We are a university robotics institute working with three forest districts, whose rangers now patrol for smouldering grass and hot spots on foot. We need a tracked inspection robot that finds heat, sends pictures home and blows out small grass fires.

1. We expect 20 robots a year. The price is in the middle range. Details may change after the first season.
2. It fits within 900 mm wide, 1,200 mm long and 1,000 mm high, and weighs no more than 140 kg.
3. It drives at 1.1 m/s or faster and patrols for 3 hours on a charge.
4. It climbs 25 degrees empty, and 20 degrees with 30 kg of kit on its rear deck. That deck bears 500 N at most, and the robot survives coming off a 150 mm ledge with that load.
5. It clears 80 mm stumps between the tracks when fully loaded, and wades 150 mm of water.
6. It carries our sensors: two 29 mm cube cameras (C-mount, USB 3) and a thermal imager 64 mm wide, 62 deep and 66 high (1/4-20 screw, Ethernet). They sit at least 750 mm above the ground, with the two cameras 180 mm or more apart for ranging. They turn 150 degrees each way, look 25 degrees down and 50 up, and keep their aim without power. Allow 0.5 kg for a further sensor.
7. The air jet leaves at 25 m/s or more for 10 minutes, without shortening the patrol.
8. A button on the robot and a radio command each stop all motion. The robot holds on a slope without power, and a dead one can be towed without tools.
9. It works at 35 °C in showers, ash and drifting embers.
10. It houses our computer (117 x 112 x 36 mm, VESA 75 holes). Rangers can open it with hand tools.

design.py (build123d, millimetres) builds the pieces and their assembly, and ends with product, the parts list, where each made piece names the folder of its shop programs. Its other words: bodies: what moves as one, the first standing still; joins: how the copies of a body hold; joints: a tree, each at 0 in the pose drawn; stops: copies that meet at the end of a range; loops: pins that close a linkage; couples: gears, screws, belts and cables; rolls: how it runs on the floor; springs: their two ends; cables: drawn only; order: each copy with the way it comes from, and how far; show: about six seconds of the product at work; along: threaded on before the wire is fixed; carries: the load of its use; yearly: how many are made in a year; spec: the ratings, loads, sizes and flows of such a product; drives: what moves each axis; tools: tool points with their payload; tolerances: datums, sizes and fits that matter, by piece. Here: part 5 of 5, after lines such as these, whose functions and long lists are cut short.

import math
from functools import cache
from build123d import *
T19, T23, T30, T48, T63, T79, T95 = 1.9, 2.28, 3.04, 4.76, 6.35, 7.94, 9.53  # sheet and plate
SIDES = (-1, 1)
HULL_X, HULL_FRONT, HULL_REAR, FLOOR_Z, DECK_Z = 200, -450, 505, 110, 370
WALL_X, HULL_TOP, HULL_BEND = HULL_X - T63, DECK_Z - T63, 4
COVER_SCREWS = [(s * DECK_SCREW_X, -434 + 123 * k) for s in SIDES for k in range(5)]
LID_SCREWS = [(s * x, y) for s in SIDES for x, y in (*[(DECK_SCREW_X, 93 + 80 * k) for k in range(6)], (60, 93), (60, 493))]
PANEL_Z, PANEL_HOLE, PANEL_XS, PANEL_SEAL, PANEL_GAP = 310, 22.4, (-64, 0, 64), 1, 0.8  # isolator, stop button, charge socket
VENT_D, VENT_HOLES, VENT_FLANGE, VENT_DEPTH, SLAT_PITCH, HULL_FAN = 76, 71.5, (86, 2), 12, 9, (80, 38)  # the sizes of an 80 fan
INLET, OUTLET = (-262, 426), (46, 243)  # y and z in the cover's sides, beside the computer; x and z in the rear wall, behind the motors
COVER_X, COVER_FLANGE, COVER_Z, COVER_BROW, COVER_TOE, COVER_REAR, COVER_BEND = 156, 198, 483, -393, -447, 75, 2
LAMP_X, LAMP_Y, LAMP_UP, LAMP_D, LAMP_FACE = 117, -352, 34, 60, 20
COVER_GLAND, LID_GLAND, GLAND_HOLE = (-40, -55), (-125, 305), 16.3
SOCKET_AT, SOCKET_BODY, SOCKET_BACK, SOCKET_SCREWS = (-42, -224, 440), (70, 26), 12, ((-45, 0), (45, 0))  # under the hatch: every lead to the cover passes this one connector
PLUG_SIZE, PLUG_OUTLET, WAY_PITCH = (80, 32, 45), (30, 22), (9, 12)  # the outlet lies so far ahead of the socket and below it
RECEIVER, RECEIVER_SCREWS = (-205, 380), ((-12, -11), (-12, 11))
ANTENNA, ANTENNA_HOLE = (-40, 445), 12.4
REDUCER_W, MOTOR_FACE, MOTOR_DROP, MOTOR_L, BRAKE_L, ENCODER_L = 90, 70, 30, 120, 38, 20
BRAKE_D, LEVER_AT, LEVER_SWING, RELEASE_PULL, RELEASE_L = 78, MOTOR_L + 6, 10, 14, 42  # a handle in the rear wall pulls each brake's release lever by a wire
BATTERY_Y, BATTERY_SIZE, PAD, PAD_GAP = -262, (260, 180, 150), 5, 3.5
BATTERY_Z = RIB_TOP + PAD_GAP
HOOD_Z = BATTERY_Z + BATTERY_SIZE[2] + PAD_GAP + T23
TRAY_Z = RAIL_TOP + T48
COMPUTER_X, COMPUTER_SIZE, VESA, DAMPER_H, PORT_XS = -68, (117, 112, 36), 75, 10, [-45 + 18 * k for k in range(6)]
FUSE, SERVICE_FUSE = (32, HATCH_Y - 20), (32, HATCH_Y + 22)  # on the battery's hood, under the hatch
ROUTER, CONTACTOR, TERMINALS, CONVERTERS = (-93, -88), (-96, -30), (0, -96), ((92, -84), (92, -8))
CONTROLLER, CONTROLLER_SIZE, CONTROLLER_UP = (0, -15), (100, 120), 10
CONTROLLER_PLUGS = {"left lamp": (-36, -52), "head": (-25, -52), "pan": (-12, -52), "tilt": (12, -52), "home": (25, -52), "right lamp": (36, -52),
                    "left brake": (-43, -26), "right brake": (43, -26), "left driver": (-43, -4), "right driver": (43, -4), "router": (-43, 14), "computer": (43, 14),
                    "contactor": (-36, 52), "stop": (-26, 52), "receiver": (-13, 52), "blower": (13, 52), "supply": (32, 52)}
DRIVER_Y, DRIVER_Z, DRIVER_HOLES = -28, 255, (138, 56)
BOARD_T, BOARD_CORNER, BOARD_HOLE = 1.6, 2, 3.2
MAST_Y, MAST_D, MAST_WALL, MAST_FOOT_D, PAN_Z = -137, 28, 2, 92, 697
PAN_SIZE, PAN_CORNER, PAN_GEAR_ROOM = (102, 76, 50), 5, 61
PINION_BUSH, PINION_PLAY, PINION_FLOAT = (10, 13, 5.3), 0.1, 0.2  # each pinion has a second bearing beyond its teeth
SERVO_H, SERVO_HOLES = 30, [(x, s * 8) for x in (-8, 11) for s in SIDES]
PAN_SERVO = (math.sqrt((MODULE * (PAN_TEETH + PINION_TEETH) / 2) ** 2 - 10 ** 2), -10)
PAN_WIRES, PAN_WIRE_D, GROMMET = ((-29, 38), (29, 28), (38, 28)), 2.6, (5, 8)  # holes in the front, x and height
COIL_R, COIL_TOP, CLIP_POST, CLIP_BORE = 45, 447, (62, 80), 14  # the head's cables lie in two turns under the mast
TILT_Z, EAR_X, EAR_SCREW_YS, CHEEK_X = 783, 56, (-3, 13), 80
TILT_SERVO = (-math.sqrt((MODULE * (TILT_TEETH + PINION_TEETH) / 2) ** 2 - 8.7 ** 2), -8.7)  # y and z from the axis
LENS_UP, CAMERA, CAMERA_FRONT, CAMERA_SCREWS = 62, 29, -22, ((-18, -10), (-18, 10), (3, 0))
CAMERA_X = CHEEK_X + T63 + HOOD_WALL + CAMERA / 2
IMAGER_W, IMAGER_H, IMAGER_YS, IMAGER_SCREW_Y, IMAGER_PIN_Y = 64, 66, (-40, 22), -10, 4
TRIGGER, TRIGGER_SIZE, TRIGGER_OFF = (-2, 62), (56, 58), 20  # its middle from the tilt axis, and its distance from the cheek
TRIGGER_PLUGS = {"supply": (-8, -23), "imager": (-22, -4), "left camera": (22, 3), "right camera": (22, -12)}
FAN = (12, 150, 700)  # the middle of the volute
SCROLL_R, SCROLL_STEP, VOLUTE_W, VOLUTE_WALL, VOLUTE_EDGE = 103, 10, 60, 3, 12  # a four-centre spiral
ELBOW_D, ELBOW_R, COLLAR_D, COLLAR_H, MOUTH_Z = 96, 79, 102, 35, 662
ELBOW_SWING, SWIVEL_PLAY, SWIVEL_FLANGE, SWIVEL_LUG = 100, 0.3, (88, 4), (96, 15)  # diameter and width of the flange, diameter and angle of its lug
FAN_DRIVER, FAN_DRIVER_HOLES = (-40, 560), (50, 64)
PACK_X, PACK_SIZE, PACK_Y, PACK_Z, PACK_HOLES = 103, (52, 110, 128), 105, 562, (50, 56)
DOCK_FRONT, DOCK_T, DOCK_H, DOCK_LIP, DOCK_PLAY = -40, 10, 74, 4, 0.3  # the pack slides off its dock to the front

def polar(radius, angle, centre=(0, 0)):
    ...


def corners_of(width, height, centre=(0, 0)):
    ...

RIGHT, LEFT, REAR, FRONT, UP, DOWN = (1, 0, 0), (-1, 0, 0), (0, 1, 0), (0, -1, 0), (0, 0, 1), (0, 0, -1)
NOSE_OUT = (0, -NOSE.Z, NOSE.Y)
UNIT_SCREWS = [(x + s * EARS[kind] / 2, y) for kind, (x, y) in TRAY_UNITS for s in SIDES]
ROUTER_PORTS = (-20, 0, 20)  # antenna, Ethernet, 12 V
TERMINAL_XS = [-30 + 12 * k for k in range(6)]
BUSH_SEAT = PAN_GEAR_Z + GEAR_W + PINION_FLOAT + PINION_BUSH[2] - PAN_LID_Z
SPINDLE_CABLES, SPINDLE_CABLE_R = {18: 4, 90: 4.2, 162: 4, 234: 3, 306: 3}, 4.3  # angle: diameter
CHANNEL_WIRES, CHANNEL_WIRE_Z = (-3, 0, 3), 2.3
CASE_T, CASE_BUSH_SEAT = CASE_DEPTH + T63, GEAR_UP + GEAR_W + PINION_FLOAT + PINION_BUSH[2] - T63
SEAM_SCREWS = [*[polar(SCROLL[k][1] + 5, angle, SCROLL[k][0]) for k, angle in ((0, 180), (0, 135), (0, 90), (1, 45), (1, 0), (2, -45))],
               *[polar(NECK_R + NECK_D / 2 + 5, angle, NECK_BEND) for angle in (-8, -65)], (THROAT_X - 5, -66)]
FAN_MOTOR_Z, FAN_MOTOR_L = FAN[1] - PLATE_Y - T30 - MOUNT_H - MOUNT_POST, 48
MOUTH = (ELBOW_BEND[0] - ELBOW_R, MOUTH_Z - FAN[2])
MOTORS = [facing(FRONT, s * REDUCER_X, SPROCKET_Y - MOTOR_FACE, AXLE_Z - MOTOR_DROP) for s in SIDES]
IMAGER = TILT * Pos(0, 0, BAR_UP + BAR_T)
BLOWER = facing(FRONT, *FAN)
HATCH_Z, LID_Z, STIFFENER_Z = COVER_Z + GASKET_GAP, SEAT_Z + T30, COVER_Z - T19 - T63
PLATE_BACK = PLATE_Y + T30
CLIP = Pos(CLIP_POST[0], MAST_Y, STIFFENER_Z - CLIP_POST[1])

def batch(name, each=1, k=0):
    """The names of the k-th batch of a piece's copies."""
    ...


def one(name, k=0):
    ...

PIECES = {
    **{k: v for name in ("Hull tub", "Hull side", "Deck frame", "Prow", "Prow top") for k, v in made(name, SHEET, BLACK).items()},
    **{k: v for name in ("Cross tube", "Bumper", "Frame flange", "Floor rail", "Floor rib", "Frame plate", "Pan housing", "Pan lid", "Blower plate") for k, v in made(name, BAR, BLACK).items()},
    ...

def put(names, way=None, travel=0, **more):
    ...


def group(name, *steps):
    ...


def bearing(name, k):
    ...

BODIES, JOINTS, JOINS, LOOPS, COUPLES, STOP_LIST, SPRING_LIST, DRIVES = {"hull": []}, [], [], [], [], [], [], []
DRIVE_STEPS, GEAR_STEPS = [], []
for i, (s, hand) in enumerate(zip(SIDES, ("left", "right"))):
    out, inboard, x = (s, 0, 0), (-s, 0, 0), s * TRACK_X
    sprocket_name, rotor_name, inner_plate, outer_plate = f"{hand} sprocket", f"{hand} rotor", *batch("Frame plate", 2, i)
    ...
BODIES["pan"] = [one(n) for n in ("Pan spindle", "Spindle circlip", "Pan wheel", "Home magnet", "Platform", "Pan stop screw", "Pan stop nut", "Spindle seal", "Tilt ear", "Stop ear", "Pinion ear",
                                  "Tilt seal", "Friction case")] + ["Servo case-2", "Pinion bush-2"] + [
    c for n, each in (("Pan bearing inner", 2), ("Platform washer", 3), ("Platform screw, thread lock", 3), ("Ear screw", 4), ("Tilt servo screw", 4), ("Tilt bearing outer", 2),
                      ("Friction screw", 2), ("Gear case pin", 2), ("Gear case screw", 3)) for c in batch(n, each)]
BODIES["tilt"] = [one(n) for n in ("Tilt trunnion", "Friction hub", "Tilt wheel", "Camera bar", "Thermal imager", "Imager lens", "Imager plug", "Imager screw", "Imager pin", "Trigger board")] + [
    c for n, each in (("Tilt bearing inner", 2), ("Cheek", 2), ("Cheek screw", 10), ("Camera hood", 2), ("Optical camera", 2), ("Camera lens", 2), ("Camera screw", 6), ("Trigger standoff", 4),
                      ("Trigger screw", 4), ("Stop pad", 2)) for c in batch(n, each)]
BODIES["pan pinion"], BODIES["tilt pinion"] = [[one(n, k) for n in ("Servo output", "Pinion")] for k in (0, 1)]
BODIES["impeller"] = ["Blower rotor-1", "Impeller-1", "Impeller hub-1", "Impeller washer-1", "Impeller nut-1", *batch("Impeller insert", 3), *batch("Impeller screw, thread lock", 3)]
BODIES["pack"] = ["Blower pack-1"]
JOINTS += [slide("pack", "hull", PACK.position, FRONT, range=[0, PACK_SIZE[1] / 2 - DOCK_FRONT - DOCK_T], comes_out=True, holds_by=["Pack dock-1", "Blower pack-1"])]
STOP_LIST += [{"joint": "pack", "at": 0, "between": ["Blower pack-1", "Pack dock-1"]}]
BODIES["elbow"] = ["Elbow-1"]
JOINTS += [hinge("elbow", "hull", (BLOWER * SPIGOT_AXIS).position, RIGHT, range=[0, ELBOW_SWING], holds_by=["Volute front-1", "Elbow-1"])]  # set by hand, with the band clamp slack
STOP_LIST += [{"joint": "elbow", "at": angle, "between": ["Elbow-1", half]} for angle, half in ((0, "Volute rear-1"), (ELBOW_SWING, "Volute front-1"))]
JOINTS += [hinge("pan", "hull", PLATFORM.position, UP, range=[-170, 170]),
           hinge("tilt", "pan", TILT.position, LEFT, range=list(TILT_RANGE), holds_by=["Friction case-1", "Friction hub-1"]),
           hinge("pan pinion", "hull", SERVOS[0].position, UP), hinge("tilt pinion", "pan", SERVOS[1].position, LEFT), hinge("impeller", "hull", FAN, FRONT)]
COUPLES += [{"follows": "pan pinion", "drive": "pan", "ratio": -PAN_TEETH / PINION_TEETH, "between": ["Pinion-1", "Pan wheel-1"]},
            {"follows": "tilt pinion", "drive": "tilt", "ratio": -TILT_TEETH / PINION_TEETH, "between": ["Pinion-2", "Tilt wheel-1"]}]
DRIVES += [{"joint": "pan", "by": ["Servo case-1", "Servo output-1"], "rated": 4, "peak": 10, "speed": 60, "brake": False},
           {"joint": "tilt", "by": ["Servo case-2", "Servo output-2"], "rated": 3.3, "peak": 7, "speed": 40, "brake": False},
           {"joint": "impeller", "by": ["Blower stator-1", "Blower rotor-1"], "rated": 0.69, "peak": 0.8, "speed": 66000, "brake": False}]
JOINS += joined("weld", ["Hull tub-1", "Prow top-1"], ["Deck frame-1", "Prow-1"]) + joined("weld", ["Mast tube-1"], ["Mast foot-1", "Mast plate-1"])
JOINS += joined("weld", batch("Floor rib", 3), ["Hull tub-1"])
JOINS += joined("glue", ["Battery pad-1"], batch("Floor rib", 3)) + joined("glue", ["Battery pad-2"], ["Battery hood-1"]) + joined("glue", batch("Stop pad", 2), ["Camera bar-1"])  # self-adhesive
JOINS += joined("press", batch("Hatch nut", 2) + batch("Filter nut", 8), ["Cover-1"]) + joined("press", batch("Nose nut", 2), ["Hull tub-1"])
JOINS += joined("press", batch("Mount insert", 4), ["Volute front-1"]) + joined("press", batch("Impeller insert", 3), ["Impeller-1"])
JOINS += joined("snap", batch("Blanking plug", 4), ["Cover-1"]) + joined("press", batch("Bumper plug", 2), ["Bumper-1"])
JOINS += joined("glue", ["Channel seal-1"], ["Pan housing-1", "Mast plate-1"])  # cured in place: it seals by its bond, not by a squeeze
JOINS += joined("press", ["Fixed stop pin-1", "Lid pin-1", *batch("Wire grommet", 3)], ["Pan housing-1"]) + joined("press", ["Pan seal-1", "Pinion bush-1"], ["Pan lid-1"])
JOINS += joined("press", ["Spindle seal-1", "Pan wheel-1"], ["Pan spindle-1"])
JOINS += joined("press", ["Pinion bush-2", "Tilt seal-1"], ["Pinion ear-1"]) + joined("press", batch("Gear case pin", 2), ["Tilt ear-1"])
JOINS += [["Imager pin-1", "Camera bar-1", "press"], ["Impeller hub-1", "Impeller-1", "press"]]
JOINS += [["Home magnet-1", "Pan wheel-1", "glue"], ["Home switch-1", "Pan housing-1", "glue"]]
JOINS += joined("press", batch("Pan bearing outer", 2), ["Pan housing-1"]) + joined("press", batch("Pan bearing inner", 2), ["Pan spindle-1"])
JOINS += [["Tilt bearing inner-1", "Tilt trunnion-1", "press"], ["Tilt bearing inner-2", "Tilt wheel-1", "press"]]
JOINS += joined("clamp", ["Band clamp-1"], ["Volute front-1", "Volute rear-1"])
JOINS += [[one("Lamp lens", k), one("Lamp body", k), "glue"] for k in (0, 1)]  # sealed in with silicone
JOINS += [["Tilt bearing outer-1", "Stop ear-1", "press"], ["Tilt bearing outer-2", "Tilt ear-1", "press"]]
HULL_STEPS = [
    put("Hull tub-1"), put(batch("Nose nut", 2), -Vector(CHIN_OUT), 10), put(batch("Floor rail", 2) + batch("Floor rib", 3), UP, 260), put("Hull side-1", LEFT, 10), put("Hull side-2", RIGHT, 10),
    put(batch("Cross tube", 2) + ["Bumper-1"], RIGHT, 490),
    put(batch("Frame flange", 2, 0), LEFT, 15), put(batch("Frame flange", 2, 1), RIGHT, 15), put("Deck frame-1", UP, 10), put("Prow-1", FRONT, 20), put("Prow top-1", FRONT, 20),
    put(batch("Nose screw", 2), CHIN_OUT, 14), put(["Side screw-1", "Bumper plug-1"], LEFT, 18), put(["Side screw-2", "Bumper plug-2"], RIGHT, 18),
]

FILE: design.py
EQUIPMENT_STEPS = [
    group("tray", put("Equipment tray-1"), put([one(n) for n in ("Router", "Contactor", "Terminal block", "Computer converter", "Service converter")], UP, 10),
          put(batch("Unit screw, thread lock", len(UNIT_SCREWS)), UP, 15), put(batch("Controller standoff", 6), UP, 10), put("Controller board-1", UP, 10), put(batch("Controller screw", 6), UP, 10)),
    put("@tray", UP, 260), put(batch("Tray screw, thread lock", 4), UP, 20),
    *[put(names, path=[[-s * aside, 0, 0], [0, 0, lift]]) for i, s in enumerate(SIDES)
      for names, aside, lift in ((one("Motor driver", i), 45, 170), (batch("Driver screw, thread lock", 4, i), 60, 200))],
    put(batch("Hull fan", 2), path=[[0, -40, 0], [0, 0, 180]]), put(batch("Outlet louvre", 2), path=[[0, 5, 0], [0, 0, 180]]), put(batch("Fan screw", 8), REAR, 80), put(batch("Fan nut", 8), FRONT, 12),
    put("Isolator-1", path=[[0, -70, 0], [0, 0, 100]]), put(batch("Panel seal", 5), REAR, 40), put(["Stop button-1", "Charge socket-1"], REAR, 50), put("Panel nut-1", REAR, 40),
    *[put([one("Release body", i), one("Release handle", i)], REAR, 70) for i in (0, 1)], put(["Panel nut-2", "Panel nut-3"], path=[[0, -45, 0], [0, 0, 100]]),
    put(["Panel nut-4", "Panel nut-5"], FRONT, 65),
    put("Battery pad-1", UP, 270), put("Battery-1", UP, 270),
    group("computer", put("Mini computer-1"), put(batch("Computer damper", 4), DOWN, 10), put("Battery hood-1", DOWN, 10), put(batch("Damper screw", 4), DOWN, 12),
          put(["Main fuse-1", "Service fuse-1"], UP, 10), put(batch("Fuse screw", 4), DOWN, 15), put(batch("Fuse nut", 4), UP, 10), put("Battery pad-2", DOWN, 160)),
    put("@computer", UP, 260), put(batch("Hood screw, thread lock", 4), UP, 15),
]
BLOWER_STEPS = [
    group("fan wheel", put("Impeller-1"), put(batch("Impeller insert", 3), FRONT, 10), put("Impeller hub-1", FRONT, 25), put(batch("Impeller screw, thread lock", 3), FRONT, 12)),
    group("fan motor", put("Motor plate-1"), put(["Blower stator-1", "Blower rotor-1"], FRONT, 55), put(batch("Blower motor screw", 4), REAR, 15), put(batch("Mount post", 3), FRONT, 10)),
    group("fan", put("Volute front-1"), put(batch("Mount insert", 4), FRONT, 12), put("@fan motor", FRONT, 55), put(batch("Motor plate screw, thread lock", 4), FRONT, 15),
          put(batch("Blower mount", 3), FRONT, 12), put("@fan wheel", REAR, 50), put("Impeller washer-1", REAR, 35), put("Impeller nut-1", REAR, 35),
          put("Elbow-1", REAR, 60), put("Volute rear-1", REAR, 60), put(batch("Volute screw", len(SEAM_SCREWS)), REAR, 25),
          put("Intake guard-1", REAR, 10), put(batch("Guard screw", 4), REAR, 70), put("Band clamp-1", in_place="opened")),
    group("pack", put("Pack bracket-1"), put(["Pack dock-1", "Blower pack-1"], RIGHT, 10), put(batch("Pack screw", 4), LEFT, 12)),
    group("blower", put("Crossbar-1"), put("Upright-1", LEFT, 10), put("Upright-2", RIGHT, 10), put("Crossbar screw-1", LEFT, 40), put("Crossbar screw-2", RIGHT, 40),
          put(batch("Frame foot", 2), DOWN, 10), put(batch("Upright screw", 2), DOWN, 30), put("Blower plate-1", REAR, 15), put("@pack", REAR, 20), put(batch("Plate screw, thread lock", 6), REAR, 20),
          put("Blower driver-1", REAR, 10), put(batch("Blower driver screw, thread lock", 4), FRONT, 15), put("@fan", REAR, 120), put(batch("Mount screw", 3), FRONT, 15)),
]
HEAD_STEPS = [
    group("pan servo", put(["Servo case-1", "Servo output-1"]), put("Pinion-1", UP, 20)),
    group("pan cover", put("Pan lid-1"), put(["Pan seal-1", "Pinion bush-1"], DOWN, 8)),
    # The spindle stands on its flange while wheel and bearings are pressed on, each bearing by its inner ring: the upper one first, the lower one through the housing's foot.
    group("spindle", put("Pan spindle-1"), put("@pan cover", DOWN, 55), group("pan gear", put("Pan wheel-1"), put("Home magnet-1", DOWN, 5)), put("@pan gear", DOWN, 50),
          put(bearing("Pan", 1), DOWN, 40)),
    group("pan stage", put("Pan housing-1"), put("Pan circlip-1", UP, 40), put("Bearing spacer-1", UP, 40),
          put("Home switch-1", UP, 25), put(["Fixed stop pin-1", "Lid pin-1"], UP, 15), put("@pan servo", UP, 55), put(batch("Pan servo screw", 4), DOWN, 12), put(batch("Wire grommet", 3), FRONT, 12),
          put("Pan front screw-1", FRONT, 10), put("Pan gasket-1", UP, 15), put("@spindle", UP, 60), put(batch("Pan lid screw", 4), UP, 15),
          put(bearing("Pan", 0), DOWN, 25), put("Spindle circlip-1", DOWN, 15)),
    group("outer ear", put("Pinion ear-1"), put(["Pinion bush-2", "Tilt seal-1"], LEFT, 18)),
    group("inner ear", put("Tilt ear-1"), put(batch("Gear case pin", 2), RIGHT, 10), put(bearing("Tilt", 1), RIGHT, 8)),
    # The trunnion goes in while a sleeve backs the bearing's inner ring; the friction unit then slides on to its flat.
    group("left ear", put("Stop ear-1"), put(bearing("Tilt", 0), LEFT, 8), put("Tilt trunnion-1", LEFT, 25), put(["Friction case-1", "Friction hub-1"], RIGHT, 12),
          put(batch("Friction screw", 2), RIGHT, 12)),
    group("yoke", put("Platform-1"), put("Pan stop screw-1", DOWN, 12), put("Pan stop nut-1", UP, 10), put("@left ear", UP, 10), put("@inner ear", UP, 10), put(batch("Ear screw", 4), DOWN, 12),
          put(["Servo case-2", "Servo output-2"], LEFT, 20), put(batch("Tilt servo screw", 4), RIGHT, 15), put("Pinion-2", RIGHT, 20), put("Tilt wheel-1", RIGHT, 25),
          put("@outer ear", RIGHT, 25), put(batch("Gear case screw", 3), RIGHT, 25)),
    group("imager", put("Camera bar-1"), put("Imager pin-1", UP, 12), put(["Thermal imager-1", "Imager lens-1", "Imager plug-1"], UP, 10), put("Imager screw-1", DOWN, 16),
          put(batch("Stop pad", 2), DOWN, 5)),
    *[group(f"{hand} eye", put(one("Camera hood", i)), put(one("Optical camera", i), FRONT, 55), put(one("Camera lens", i), FRONT, 55),
            put(one("Cheek", i), (-s, 0, 0), 10), put(batch("Camera screw", 3, i), (-s, 0, 0), 20),
            *([put(batch("Trigger standoff", 4), RIGHT, 10), put("Trigger board-1", RIGHT, 10), put(batch("Trigger screw", 4), RIGHT, 10)] if s < 0 else []))
      for i, (s, hand) in enumerate(zip(SIDES, ("left", "right")))],
    put("@pan stage", UP, 10), put(batch("Pan housing screw", 4), DOWN, 15), put("@yoke", UP, 15), put(batch("Platform washer", 3), UP, 5), put(batch("Platform screw, thread lock", 3), UP, 12),
    put("Spindle seal-1", UP, 15), put("Channel seal-1", in_place="poured"),
    put("@left eye", LEFT, 35), put(batch("Cheek screw", 3), LEFT, 15), put("@imager", FRONT, 90), put(batch("Cheek screw", 5, 0)[3:], LEFT, 15), put("@right eye", RIGHT, 25), put(batch("Cheek screw", 5, 1), RIGHT, 15),
]
# Lamps, mast foot and frame feet are bedded on sealant, which isn't drawn
COVER_STEPS = [
    group("mast", put("Mast tube-1"), put("Mast foot-1", DOWN, 10), put("Mast plate-1", UP, 10)),
    # The whole top is built and wired to its socket on the bench; the clip closes on the head's leads last.
    group("top", put("Cover-1"), put(batch("Hatch nut", 2), DOWN, 10), *[put(batch("Filter nut", 4, i), (-s, 0, 0), 10) for i, s in enumerate(SIDES)],
          put(batch("Blanking plug", 4), NOSE_OUT, 10), put("Cable gland-1", UP, 12), put("Gland nut-1", DOWN, 12),
          *[put([one(n, k) for n in ("Lamp body", "Lamp LEDs", "Lamp lens")], UP, 16) for k in (0, 1)], put(batch("Lamp nut", 2), DOWN, 15), put("Deck stiffener-1", DOWN, 120),
          *BLOWER_STEPS, put("@blower", UP, 20), put(batch("Foot screw", 8), path=[[0, 0, 25], [0, -70, 0], [0, 0, 320]]), put("@mast", UP, 10), put(batch("Mast screw", 4), UP, 20),
          *HEAD_STEPS, group("socket", put("Socket bracket-1"), put("Cover socket-1", FRONT, 15), put(batch("Socket screw", 2), FRONT, 15), put(batch("Socket nut", 2), REAR, 10)),
          put("@socket", DOWN, 110), put(batch("Bracket screw, thread lock", 2), DOWN, 12), put("Clip post-1", DOWN, 10), put("Cable clip-1", DOWN, 10), put("Clip screw-1", DOWN, 12)),
    group("lid", put("Rear lid-1"), put("Cable gland-2", UP, 12), put("Gland nut-2", DOWN, 12), put("Radio receiver-1", UP, 10), put(batch("Receiver screw", 2), DOWN, 14),
          put("Antenna-1", UP, 15), put("Antenna nut-1", DOWN, 15)),
    put("Deck gasket-1", UP, 10), put(batch("Deck washer", len(COVER_SCREWS + LID_SCREWS)), UP, 10),
    put("@lid", UP, 20), put(batch("Lid screw, thread lock", len(LID_SCREWS)), UP, 16), put("@top", UP, 30),
    put(batch("Cover screw, thread lock", len(COVER_SCREWS)), UP, 14), put("Cover plug-1", path=[[0, -15, 0], [-SOCKET_AT[0], 0, 0], [0, 0, 80]]),
    *[put(names, (s, 0, 0), 20) for i, s in enumerate(SIDES) for names in (one("Inlet filter", i), batch("Filter screw", 4, i))],
    put("Hatch gasket-1", UP, 10), put(batch("Hatch washer", 2), UP, 10), put("Hatch-1", UP, 10), put(batch("Thumb screw", 2), UP, 14),
]

# ---------------------------------------------------------------- cables
def cable(d, finish, *corners, bend=7):
    """A cable through corners (x, y, z), bent round each at up to bend diameters. A body's name among them holds for the corners after it."""
    body, points = "hull", []
    for corner in corners:
        if isinstance(corner, str):
            body = corner
        else:
            points.append((body, Vector(corner)))
    runs = [b - a for (_, a), (_, b) in zip(points, points[1:])]
    halves = [0, *(math.tan(math.radians(a.get_angle(b)) / 2) for a, b in zip(runs, runs[1:])), 0]
    through = [(*points[0], runs[0])]
    for k, (body, point) in enumerate(points[1:-1]):
        radius = min(bend * d, *((runs[n].length - 1) / (halves[n] + halves[n + 1]) for n in (k, k + 1)))
        through += [(body, point + run.normalized() * (s * radius * halves[k + 1]), run) for s, run in zip(SIDES, runs[k:k + 2])]
    through.append((*points[-1], runs[-1]))
    return {"d": d, "finish": finish, "through": [[body, [round(v, 2) for v in point], [round(v, 4) for v in run.normalized()]] for body, point, run in through]}


def riser(x, y, z0, z1):
    return (x, y, z0), (x, y, z1)


def from_controller(plug, z, dx=0):
    x, y = CONTROLLER_PLUGS[plug]
    return riser(CONTROLLER[0] + x + dx, CONTROLLER[1] + y, TRAY_Z + CONTROLLER_UP + BOARD_T + (9 if plug == "supply" else 5.7), z)


def from_terminal(k, z, dy=0):
    return riser(TERMINAL_XS[k], TERMINALS[1] + dy, TRAY_Z + 22, z)


def to_converter(k, end, z):
    return riser(CONVERTERS[k][0], CONVERTERS[k][1] + end * 29, z, TRAY_Z + 20)


def to_driver(side, k, z, dy=0):
    return riser(side * (WALL_X - 20), DRIVER_Y + 28 * k - 42 + dy, z, DRIVER_Z + 44)


def from_computer(k, y):
    return (COMPUTER_X + PORT_XS[k], BATTERY_Y + 64, PORT_Z), (COMPUTER_X + PORT_XS[k], y, PORT_Z)


def from_router(k, z):
    return riser(ROUTER[0] + ROUTER_PORTS[k], ROUTER[1], TRAY_Z + 34, z)


def from_stud(holder, dx, high, z):
    return riser(holder[0] + dx, holder[1], HOOD_Z + high, z)


def up_the_mast(angle):
    """Through the clip, round a coil of two turns that takes up the pan's twist, and up through mast and spindle."""
    x, y = polar(SPINDLE_CABLE_R, angle)
    reach, low = COIL_R + y, CLIP.position.Z - CLIP_BORE / 2 - 2
    turns = [(s * reach, MAST_Y + t * reach, low + x + (COIL_TOP - low) * k / 7) for k, (s, t) in enumerate(((1, 1), (-1, 1), (-1, -1), (1, -1)) * 2)]
    return (reach, SOCKET_REAR + 16, low + x), *turns, (reach, MAST_Y + y, COIL_TOP - x), (x, MAST_Y + y, COIL_TOP - x), "pan", (x, MAST_Y + y, TILT_Z - 3)


def by_the_connector(d, finish, way, below_deck, above_deck, **more):
    """A lead in two lengths: from the hull to a way (column, row) of the plug, and on from the same way of the socket."""
    (x, y, z), (across, up) = SOCKET_AT, (n * pitch for n, pitch in zip(way, WAY_PITCH))
    plug = riser(x + across, y - PLUG_OUTLET[0] - up, below_deck[-1][2], z - PLUG_OUTLET[1])
    return cable(d, finish, *below_deck, *plug), cable(d, finish, (x + across, SOCKET_REAR, z + up), (x + across, SOCKET_REAR + 16, z + up), *above_deck, **more)


def over_the_computer(k):
    return *from_computer(k, -165), (COMPUTER_X + PORT_XS[k], -165, 368)


def under_the_housing(x, z):
    """Up the mast, and out by the channel in the pan housing's foot."""
    return (x, MAST_Y - COIL_R, z), *riser(x, MAST_Y - 9, z, PAN_Z + CHANNEL_WIRE_Z), (x, PAN_FRONT - 11, PAN_Z + CHANNEL_WIRE_Z)


def trigger_plug(name, dy=0, dz=0):
    y, z = TRIGGER_PLUGS[name]
    return TRIGGER_OFF - CHEEK_X + BOARD_T + 3, MAST_Y + TRIGGER[0] + y + dy, TILT_Z + TRIGGER[1] + z + dz


RED, BLACK_LEAD, GREY = "#b5232a plastic", "black rubber", "#8d9096 plastic"
PORT_Z, PLUG_Y, PLUG_Z, LENS_Z = HOOD_Z + DAMPER_H + 15, BATTERY_Y + 100, BATTERY_Z + 72, TILT_Z + LENS_UP
CAMERA_REAR, PAN_FRONT = MAST_Y + CAMERA_FRONT + CAMERA + 8, MAST_Y - PAN_SIZE[1] / 2
GLAND_X, GLAND_Y = COVER_GLAND
SOCKET_REAR = SOCKET_AT[1] + SOCKET_BACK
FAN_PLUG_Y = PLATE_BACK + 11

# Rails
#   48 V, 60 A: battery (30 Ah, protection board) > main fuse > isolator > contactor > terminals 1 and 2 > both motor drivers; return on terminals 4 to 6. 16 mm2, 6 mm2 to a driver.
#   48 V, 10 A: isolator > service fuse > terminal 3 > both converters and both hull fans (0.4 A, cores of 1 mm2), so that computer, router and cooling stay on after a stop.
#   19 V, 5 A:  computer converter > mini computer, which feeds the optical cameras with 5 V over USB 3.
#   12 V, 15 A: service converter > controller board > lamps 1.7 A, stop chain 0.4 A, receiver 0.1 A, router 0.5 A, trigger board and thermal imager 0.4 A. Each plug has a fuse that resets.
#   12 V RUN:   the controller's stop relay > servos 4.2 A, track brakes 2.7 A, and the motor drivers' enable inputs.
#   36 V, 40 A: blower pack (own fuse and protection board) > stop relay in the blower driver > blower motor, 26 A in cores of 4 mm2. After a stop, or with the isolator off, the relay cuts the supply and puts the braking resistors across the phases.
# Loads and inputs
#   Track motor, 16 A rated and 32 A peak for a few seconds: its driver, by the phase lead. Encoder and Hall sensors: the same driver. Drivers: RS-485 and enable from the controller.
#   Spring brakes: a plug each on the controller, which holds them open at half voltage, and lets them fall in when the drivers have ramped down.
#   Pan and tilt servos with their encoders: 12 V RUN and RS-485 from a plug each. Home switch: the controller's home input.
#   Optical cameras: USB 3 to the computer. Thermal imager: Ethernet to the computer. All three are fired by the trigger board, from a timer of the controller.
#   Router: Ethernet to the computer, and one sleeved lead to the antenna. It sends pictures, alarms and the robot's position.
#   Blower motor and its Hall sensors: blower driver, whose speed the controller sets. Lamps: one switched output of the controller.
#   Stop: the button, both brake releases' switches and the receiver's relay lie in series with the contactor's coil and both stop relays. Each cuts all five drives and the brakes' coils,
#   whatever the programs do.
#   The cover's connector: both USB leads, Ethernet, and 22 contacts for lamps (4), head (3), servos (8), home switch (3) and blower (4); 2.1 A on a contact at most.
# The red and black 48 V and 36 V leads and the blower's phases are single cores. Every other cable holds its supply and return, and is drawn to one terminal of the pair
# The cover's gland has a two-hole insert
CABLES = [
    cable(8, RED, (-79, PLUG_Y, PLUG_Z), *riser(-79, -108, PLUG_Z, 290), (-30, -150, 290), (6, -215, 345), *from_stud(FUSE, -17, 26, 360)[::-1]),  # battery to fuse
    cable(8, RED, *from_stud(FUSE, 17, 26, 352), (100, -200, 352), (100, 30, 345), (PANEL_XS[0] - 12, 300, PANEL_Z), (PANEL_XS[0] - 12, HULL_REAR - 54, PANEL_Z)),  # fuse to isolator
    cable(8, RED, (PANEL_XS[0] + 12, HULL_REAR - 54, PANEL_Z), (PANEL_XS[0] + 12, 370, PANEL_Z), (-85, 260, 280), *riser(CONTACTOR[0] + 11, CONTACTOR[1], 280, TRAY_Z + 60)),  # isolator to contactor
    cable(8, RED, *riser(CONTACTOR[0] - 11, CONTACTOR[1], TRAY_Z + 60, 240), *from_terminal(0, 240)[::-1]),  # contactor to terminals
    cable(8, BLACK_LEAD, (-60, PLUG_Y, PLUG_Z), (-60, -132, PLUG_Z), (6, -128, PLUG_Z), *from_terminal(5, PLUG_Z)[::-1]),  # battery return
    cable(6, RED, (CONTACTOR[0] + 16, CONTACTOR[1], TRAY_Z + 56), *riser(-52, CONTACTOR[1], TRAY_Z + 56, 300), (76, -150, 300), (76, -190, 340), *from_stud(SERVICE_FUSE, 12, 20, 340)[::-1]),  # to the service fuse
    cable(4, RED, *from_stud(SERVICE_FUSE, -12, 20, 332), *from_terminal(2, 332, 2.5)[::-1]),  # feed of the converters
    cable(6, BLACK_LEAD, (60, PLUG_Y, PLUG_Z), (60, -60, PLUG_Z), (PANEL_XS[2], 40, 210), (PANEL_XS[2], 240, 210), (PANEL_XS[2], 370, PANEL_Z), (PANEL_XS[2], HULL_REAR + PANEL_GAP - 24, PANEL_Z)),  # charge lead
    cable(5, GREY, *from_terminal(2, 212, -2.5), (20, -124, 212), *to_converter(0, -1, 212)),
    cable(5, GREY, *from_terminal(3, 172, 2.5), (30, -70, 172), *to_converter(1, -1, 172)),
    cable(4, BLACK_LEAD, *from_computer(5, -110), *to_converter(0, 1, PORT_Z)),  # 19 V
    cable(5, BLACK_LEAD, *from_controller("supply", 175), *to_converter(1, 1, 175)),  # 12 V
    cable(3, BLACK_LEAD, *from_controller("contactor", 170), *riser(CONTACTOR[0], CONTACTOR[1] + 26, 170, TRAY_Z + 24)),
    cable(4, GREY, *from_controller("stop", 290), (0, 300, PANEL_Z), (0, HULL_REAR + PANEL_GAP - 42, PANEL_Z)),
    cable(5, BLACK_LEAD, *from_controller("receiver", 335), *riser(*LID_GLAND, 335, LID_Z + 56), (-130, RECEIVER[1], LID_Z + 20), (RECEIVER[0] + 30, RECEIVER[1], LID_Z + 20), bend=3.5),
    cable(3.5, BLACK_LEAD, *from_controller("computer", PORT_Z), *from_computer(4, -90)[::-1]),
    cable(4.2, GREY, *from_router(1, PORT_Z), *from_computer(3, -150)[::-1]),  # Ethernet
    cable(3, BLACK_LEAD, *from_controller("router", 200), *from_router(2, 200)[::-1]),
    cable(5, BLACK_LEAD, *from_router(0, 335), (-100, 200, 335), *riser(*ANTENNA, 335, LID_Z - 4)),
]
for i, (s, hand) in enumerate(zip(SIDES, ("left", "right"))):
    x, y, z = MOTORS[i].position
    CABLES += [
        cable(6, RED, *from_terminal(1, 345 - 15 * i, -3.2 * s), *to_driver(s, 0, 345 - 15 * i, 4)),
        cable(6, BLACK_LEAD, *from_terminal(4, 205, 3.2 * s), (18 + 22 * i, -108 + 32 * i, 250), (18 + 22 * i, -108 + 32 * i, 322 + 30 * i), *to_driver(s, 0, 322 + 30 * i, -4)),
        cable(4, GREY, *from_controller(f"{hand} driver", 320), *to_driver(s, 1, 320)),  # RS-485 and enable
        cable(9, "#d9711c plastic", *to_driver(s, 3, 334)[::-1], (s * (WALL_X - 20), y - 95, 334), (x + s * 4, y - 95, z + 52)),  # phases
        cable(4, BLACK_LEAD, *from_controller(f"{hand} brake", 295), *riser(x, y - MOTOR_L - 24, 295, z + 46)),
        cable(5, GREY, *to_driver(s, 2, 320)[::-1], (s * 146, 30, 320), *riser(x, y - MOTOR_L - BRAKE_L - 9.5, 320, z + 32)),  # encoder and Hall sensors
        cable(2, "stainless steel", f"{hand} release", (x, HULL_REAR + PANEL_GAP - RELEASE_L - RELEASE_PULL - 4, PANEL_Z), f"{hand} brake lever", (x, y - LEVER_AT - 4, PANEL_Z)),  # release wire
        cable(4, GREY, *riser(s * 3, HULL_REAR - 34, PANEL_Z + 9, 345), *riser(x, HULL_REAR - 34, 345, PANEL_Z + 9.5)),  # stop chain, through the release's switch
        cable(5, BLACK_LEAD, *from_terminal(2 + i, 185, -2.5 * i), (s * 20, 60, 185), (s * OUTLET[0], 400, OUTLET[1] - 39), (s * OUTLET[0], HULL_REAR - T30 - HULL_FAN[1], OUTLET[1] - 39)),  # fan
        *by_the_connector(4, BLACK_LEAD, (3 * s, 0.5), from_controller(f"{hand} lamp", 360), [(s * LAMP_X, SOCKET_REAR + 16, 452), *riser(s * LAMP_X, LAMP_Y, 452, COVER_Z + 4)], bend=4),
        *by_the_connector(4, BLACK_LEAD, (s - 1, -0.5), over_the_computer(2 * i), [
            *up_the_mast(90 - 72 * s), (s * 14, MAST_Y + 36, TILT_Z - 3), "tilt", (s * 70, MAST_Y + 52, LENS_Z - 30), (s * CAMERA_X, MAST_Y + 52, LENS_Z - 7),
            (s * CAMERA_X, CAMERA_REAR, LENS_Z - 7)]),  # USB 3
        cable(3, BLACK_LEAD, "tilt", trigger_plug(f"{hand} camera"), trigger_plug(f"{hand} camera", 22 + 24 * i), (s * 70, MAST_Y + 44 + 14 * i, LENS_Z + 12),
              (s * CAMERA_X, MAST_Y + 40, LENS_Z + 7), (s * CAMERA_X, CAMERA_REAR, LENS_Z + 7)),  # trigger
    ]
CABLES += [
    *by_the_connector(4.2, "#2d3f66 plastic", (-1, -0.5), over_the_computer(1), [
        *up_the_mast(90), (0, MAST_Y + 48, TILT_Z - 3), "tilt", (0, MAST_Y + 48, LENS_Z + 8), (0, MAST_Y + 28, LENS_Z + 8)]),  # Ethernet
    *by_the_connector(3, RED, (1, -0.5), from_controller("head", 345), [
        *up_the_mast(234), (-14, MAST_Y - 36, TILT_Z - 14), "tilt", (-22, MAST_Y - 46, TILT_Z + 14), trigger_plug("supply", 0, -36), trigger_plug("supply")], bend=5),  # 12 V and trigger
    *by_the_connector(3, BLACK_LEAD, (2, -0.5), from_controller("tilt", 350), [*up_the_mast(306), (EAR_X - SERVO_H, MAST_Y - 14, TILT_Z - 6)]),  # tilt servo
    cable(3, BLACK_LEAD, "tilt", trigger_plug("imager"), trigger_plug("imager", -26), (-42, MAST_Y - 50, TILT_Z + 33), (38, MAST_Y - 50, TILT_Z + 33), (38, MAST_Y - 42, TILT_Z + 59),
          (38, MAST_Y - 16, TILT_Z + 59)),
    *[lead for k, (lane, (x, z), (finish, plug, dx, high, end)) in enumerate(zip(CHANNEL_WIRES, PAN_WIRES, (
        (RED, "home", 0, 464, -5), ("#e8e4d8 plastic", "pan", 2.5, 460, -22), ("#d9b23a plastic", "pan", -2.5, 464, -22))))  # home switch; the pan servo's bus pair and supply pair
      for lead in by_the_connector(PAN_WIRE_D, finish, (k, 0.5), from_controller(plug, 356, dx), [
          *under_the_housing(lane, high), (x, PAN_FRONT - 11 - max(lane, 0), PAN_Z + z), (x, MAST_Y + end, PAN_Z + z)], bend=3.5)],
    *by_the_connector(4.5, BLACK_LEAD, (-2, 0.5), from_controller("blower", 362, 3), [
        (-68, MAST_Y, 446), *riser(GLAND_X + 2, GLAND_Y, 446, 540), (46, MAST_Y + 10, 505), (20, MAST_Y - 34, 515), (-36, MAST_Y - 22, 522), (-66, 24, 535), (-66, 24, 725),
        (-104, 24, 705), (-104, FAN_PLUG_Y, 680), *riser(FAN_DRIVER[0] - 16, FAN_PLUG_Y, 660, FAN_DRIVER[1] + 46)], bend=5),  # stop relay, with a service loop round the mast
    *by_the_connector(3, GREY, (-1, 0.5), from_controller("blower", 356, -3), [
        (-60, MAST_Y, 440), *riser(GLAND_X - 2.4, GLAND_Y, 436, 544), (-105, -30, 556), (-148, 4, 606), (-104, 80, 648), (-60, 84, 628),
        *riser(FAN_DRIVER[0] + 16, FAN_PLUG_Y + 3, 628, FAN_DRIVER[1] + 46)]),  # speed
    *[cable(4.5, finish, (PACK_X + DOCK_T / 2, PACK_Y + 65, PACK_Z - 15 + 3 * s), *riser(PACK_X + DOCK_T / 2, 194 + 3 * s, PACK_Z - 15 + 3 * s, 452 - 3 * s), (23 - 3 * s, 125, 452 - 3 * s),
            (23 - 3 * s, FAN_PLUG_Y, 540 - 3 * s), (FAN_DRIVER[0] + 38, FAN_PLUG_Y, 540 - 3 * s)) for s, finish in zip(SIDES, (BLACK_LEAD, RED))],  # 36 V, in a loop behind the cover
    *[cable(d, BLACK_LEAD, (FAN_DRIVER[0] + 38, FAN_PLUG_Y + dy, 584 - dx), (26 + dx, FAN_PLUG_Y + dy, 584 - dx), (FAN[0] + dx, FAN[1] - FAN_MOTOR_Z - FAN_MOTOR_L + 12 + dy, FAN[2] - 34))
      for d, (dx, dy) in zip((4.5, 4.5, 4.5, 4), corners_of(5, 5))],  # the blower's three phases, and its Hall sensors
]
product = {
    "name": "Tracked forest fire inspection robot",
    "yearly": 20,
    "pieces": PIECES,
    "bodies": BODIES,
    "joins": JOINS,
    "joints": JOINTS,
    "loops": LOOPS,
    "stops": STOP_LIST,
    "springs": SPRING_LIST,
    "couples": COUPLES,
    "drives": DRIVES,
    "rolls": {"along": list(FRONT), "wheels": [["left road wheel 2", "Road wheel-3"], ["right road wheel 2", "Road wheel-13"]], "driven_by": "left road wheel 2"},
    "tools": [{"on": "Thermal imager-1", "at": list((IMAGER * Pos(0, IMAGER_YS[0], IMAGER_H / 2)).position), "payload_kg": 0.5}],
    "carries": [{"on": ["Rear lid-1"], "newtons": 500}],
    # A pinion has 0.12 of radial freedom between hexagon and bush, so the bush's seat is bored in one set-up with the dowel holes.
    "tolerances": {name: {"features": [{"at": [*centre, floor - 1], "d": PINION_BUSH[1], "size": "H7", "position": 0.04}]}
                   for name, centre, floor in (("Pan lid", PAN_SERVO, BUSH_SEAT), ("Pinion ear", TILT_SERVO, CASE_BUSH_SEAT))},
    "cables": CABLES,
    "order": HULL_STEPS + DRIVE_STEPS + GEAR_STEPS + EQUIPMENT_STEPS + COVER_STEPS,
    "show": [
        {"move": {"elbow": ELBOW_SWING}, "seconds": 0.6},  # set by hand before a patrol; its collar takes a hose
        {"move": {"left sprocket": 280, "right sprocket": 280}, "seconds": 1.5},
        {"move": {"pan": -100, "tilt": 25}, "seconds": 1.2},
        {"move": {"pan": 90, "tilt": -20}, "seconds": 1.6},
        {"move": {"pan": 0, "tilt": -10}, "seconds": 0.8},
        {"light": True, "move": {"impeller": 3600}, "seconds": 1.2},
    ],
    "spec": {
        "grams": 116000, "size": [780, 1060, 880], "volts": 48, "watts": 380, "run_hours": 3, "use": "vehicle, outdoor",
        "loads": [{"joint": f"{hand} sprocket", "newton_metres": 88} for hand in ("left", "right")],
        "flows": [{"of": "air", "bar": 0.035, "in": list((BLOWER * Pos(20, 0, -VOLUTE_W / 2)).position), "out": [FAN[0] + MOUTH[0], FAN[1], MOUTH_Z - 10]}],
    },
}
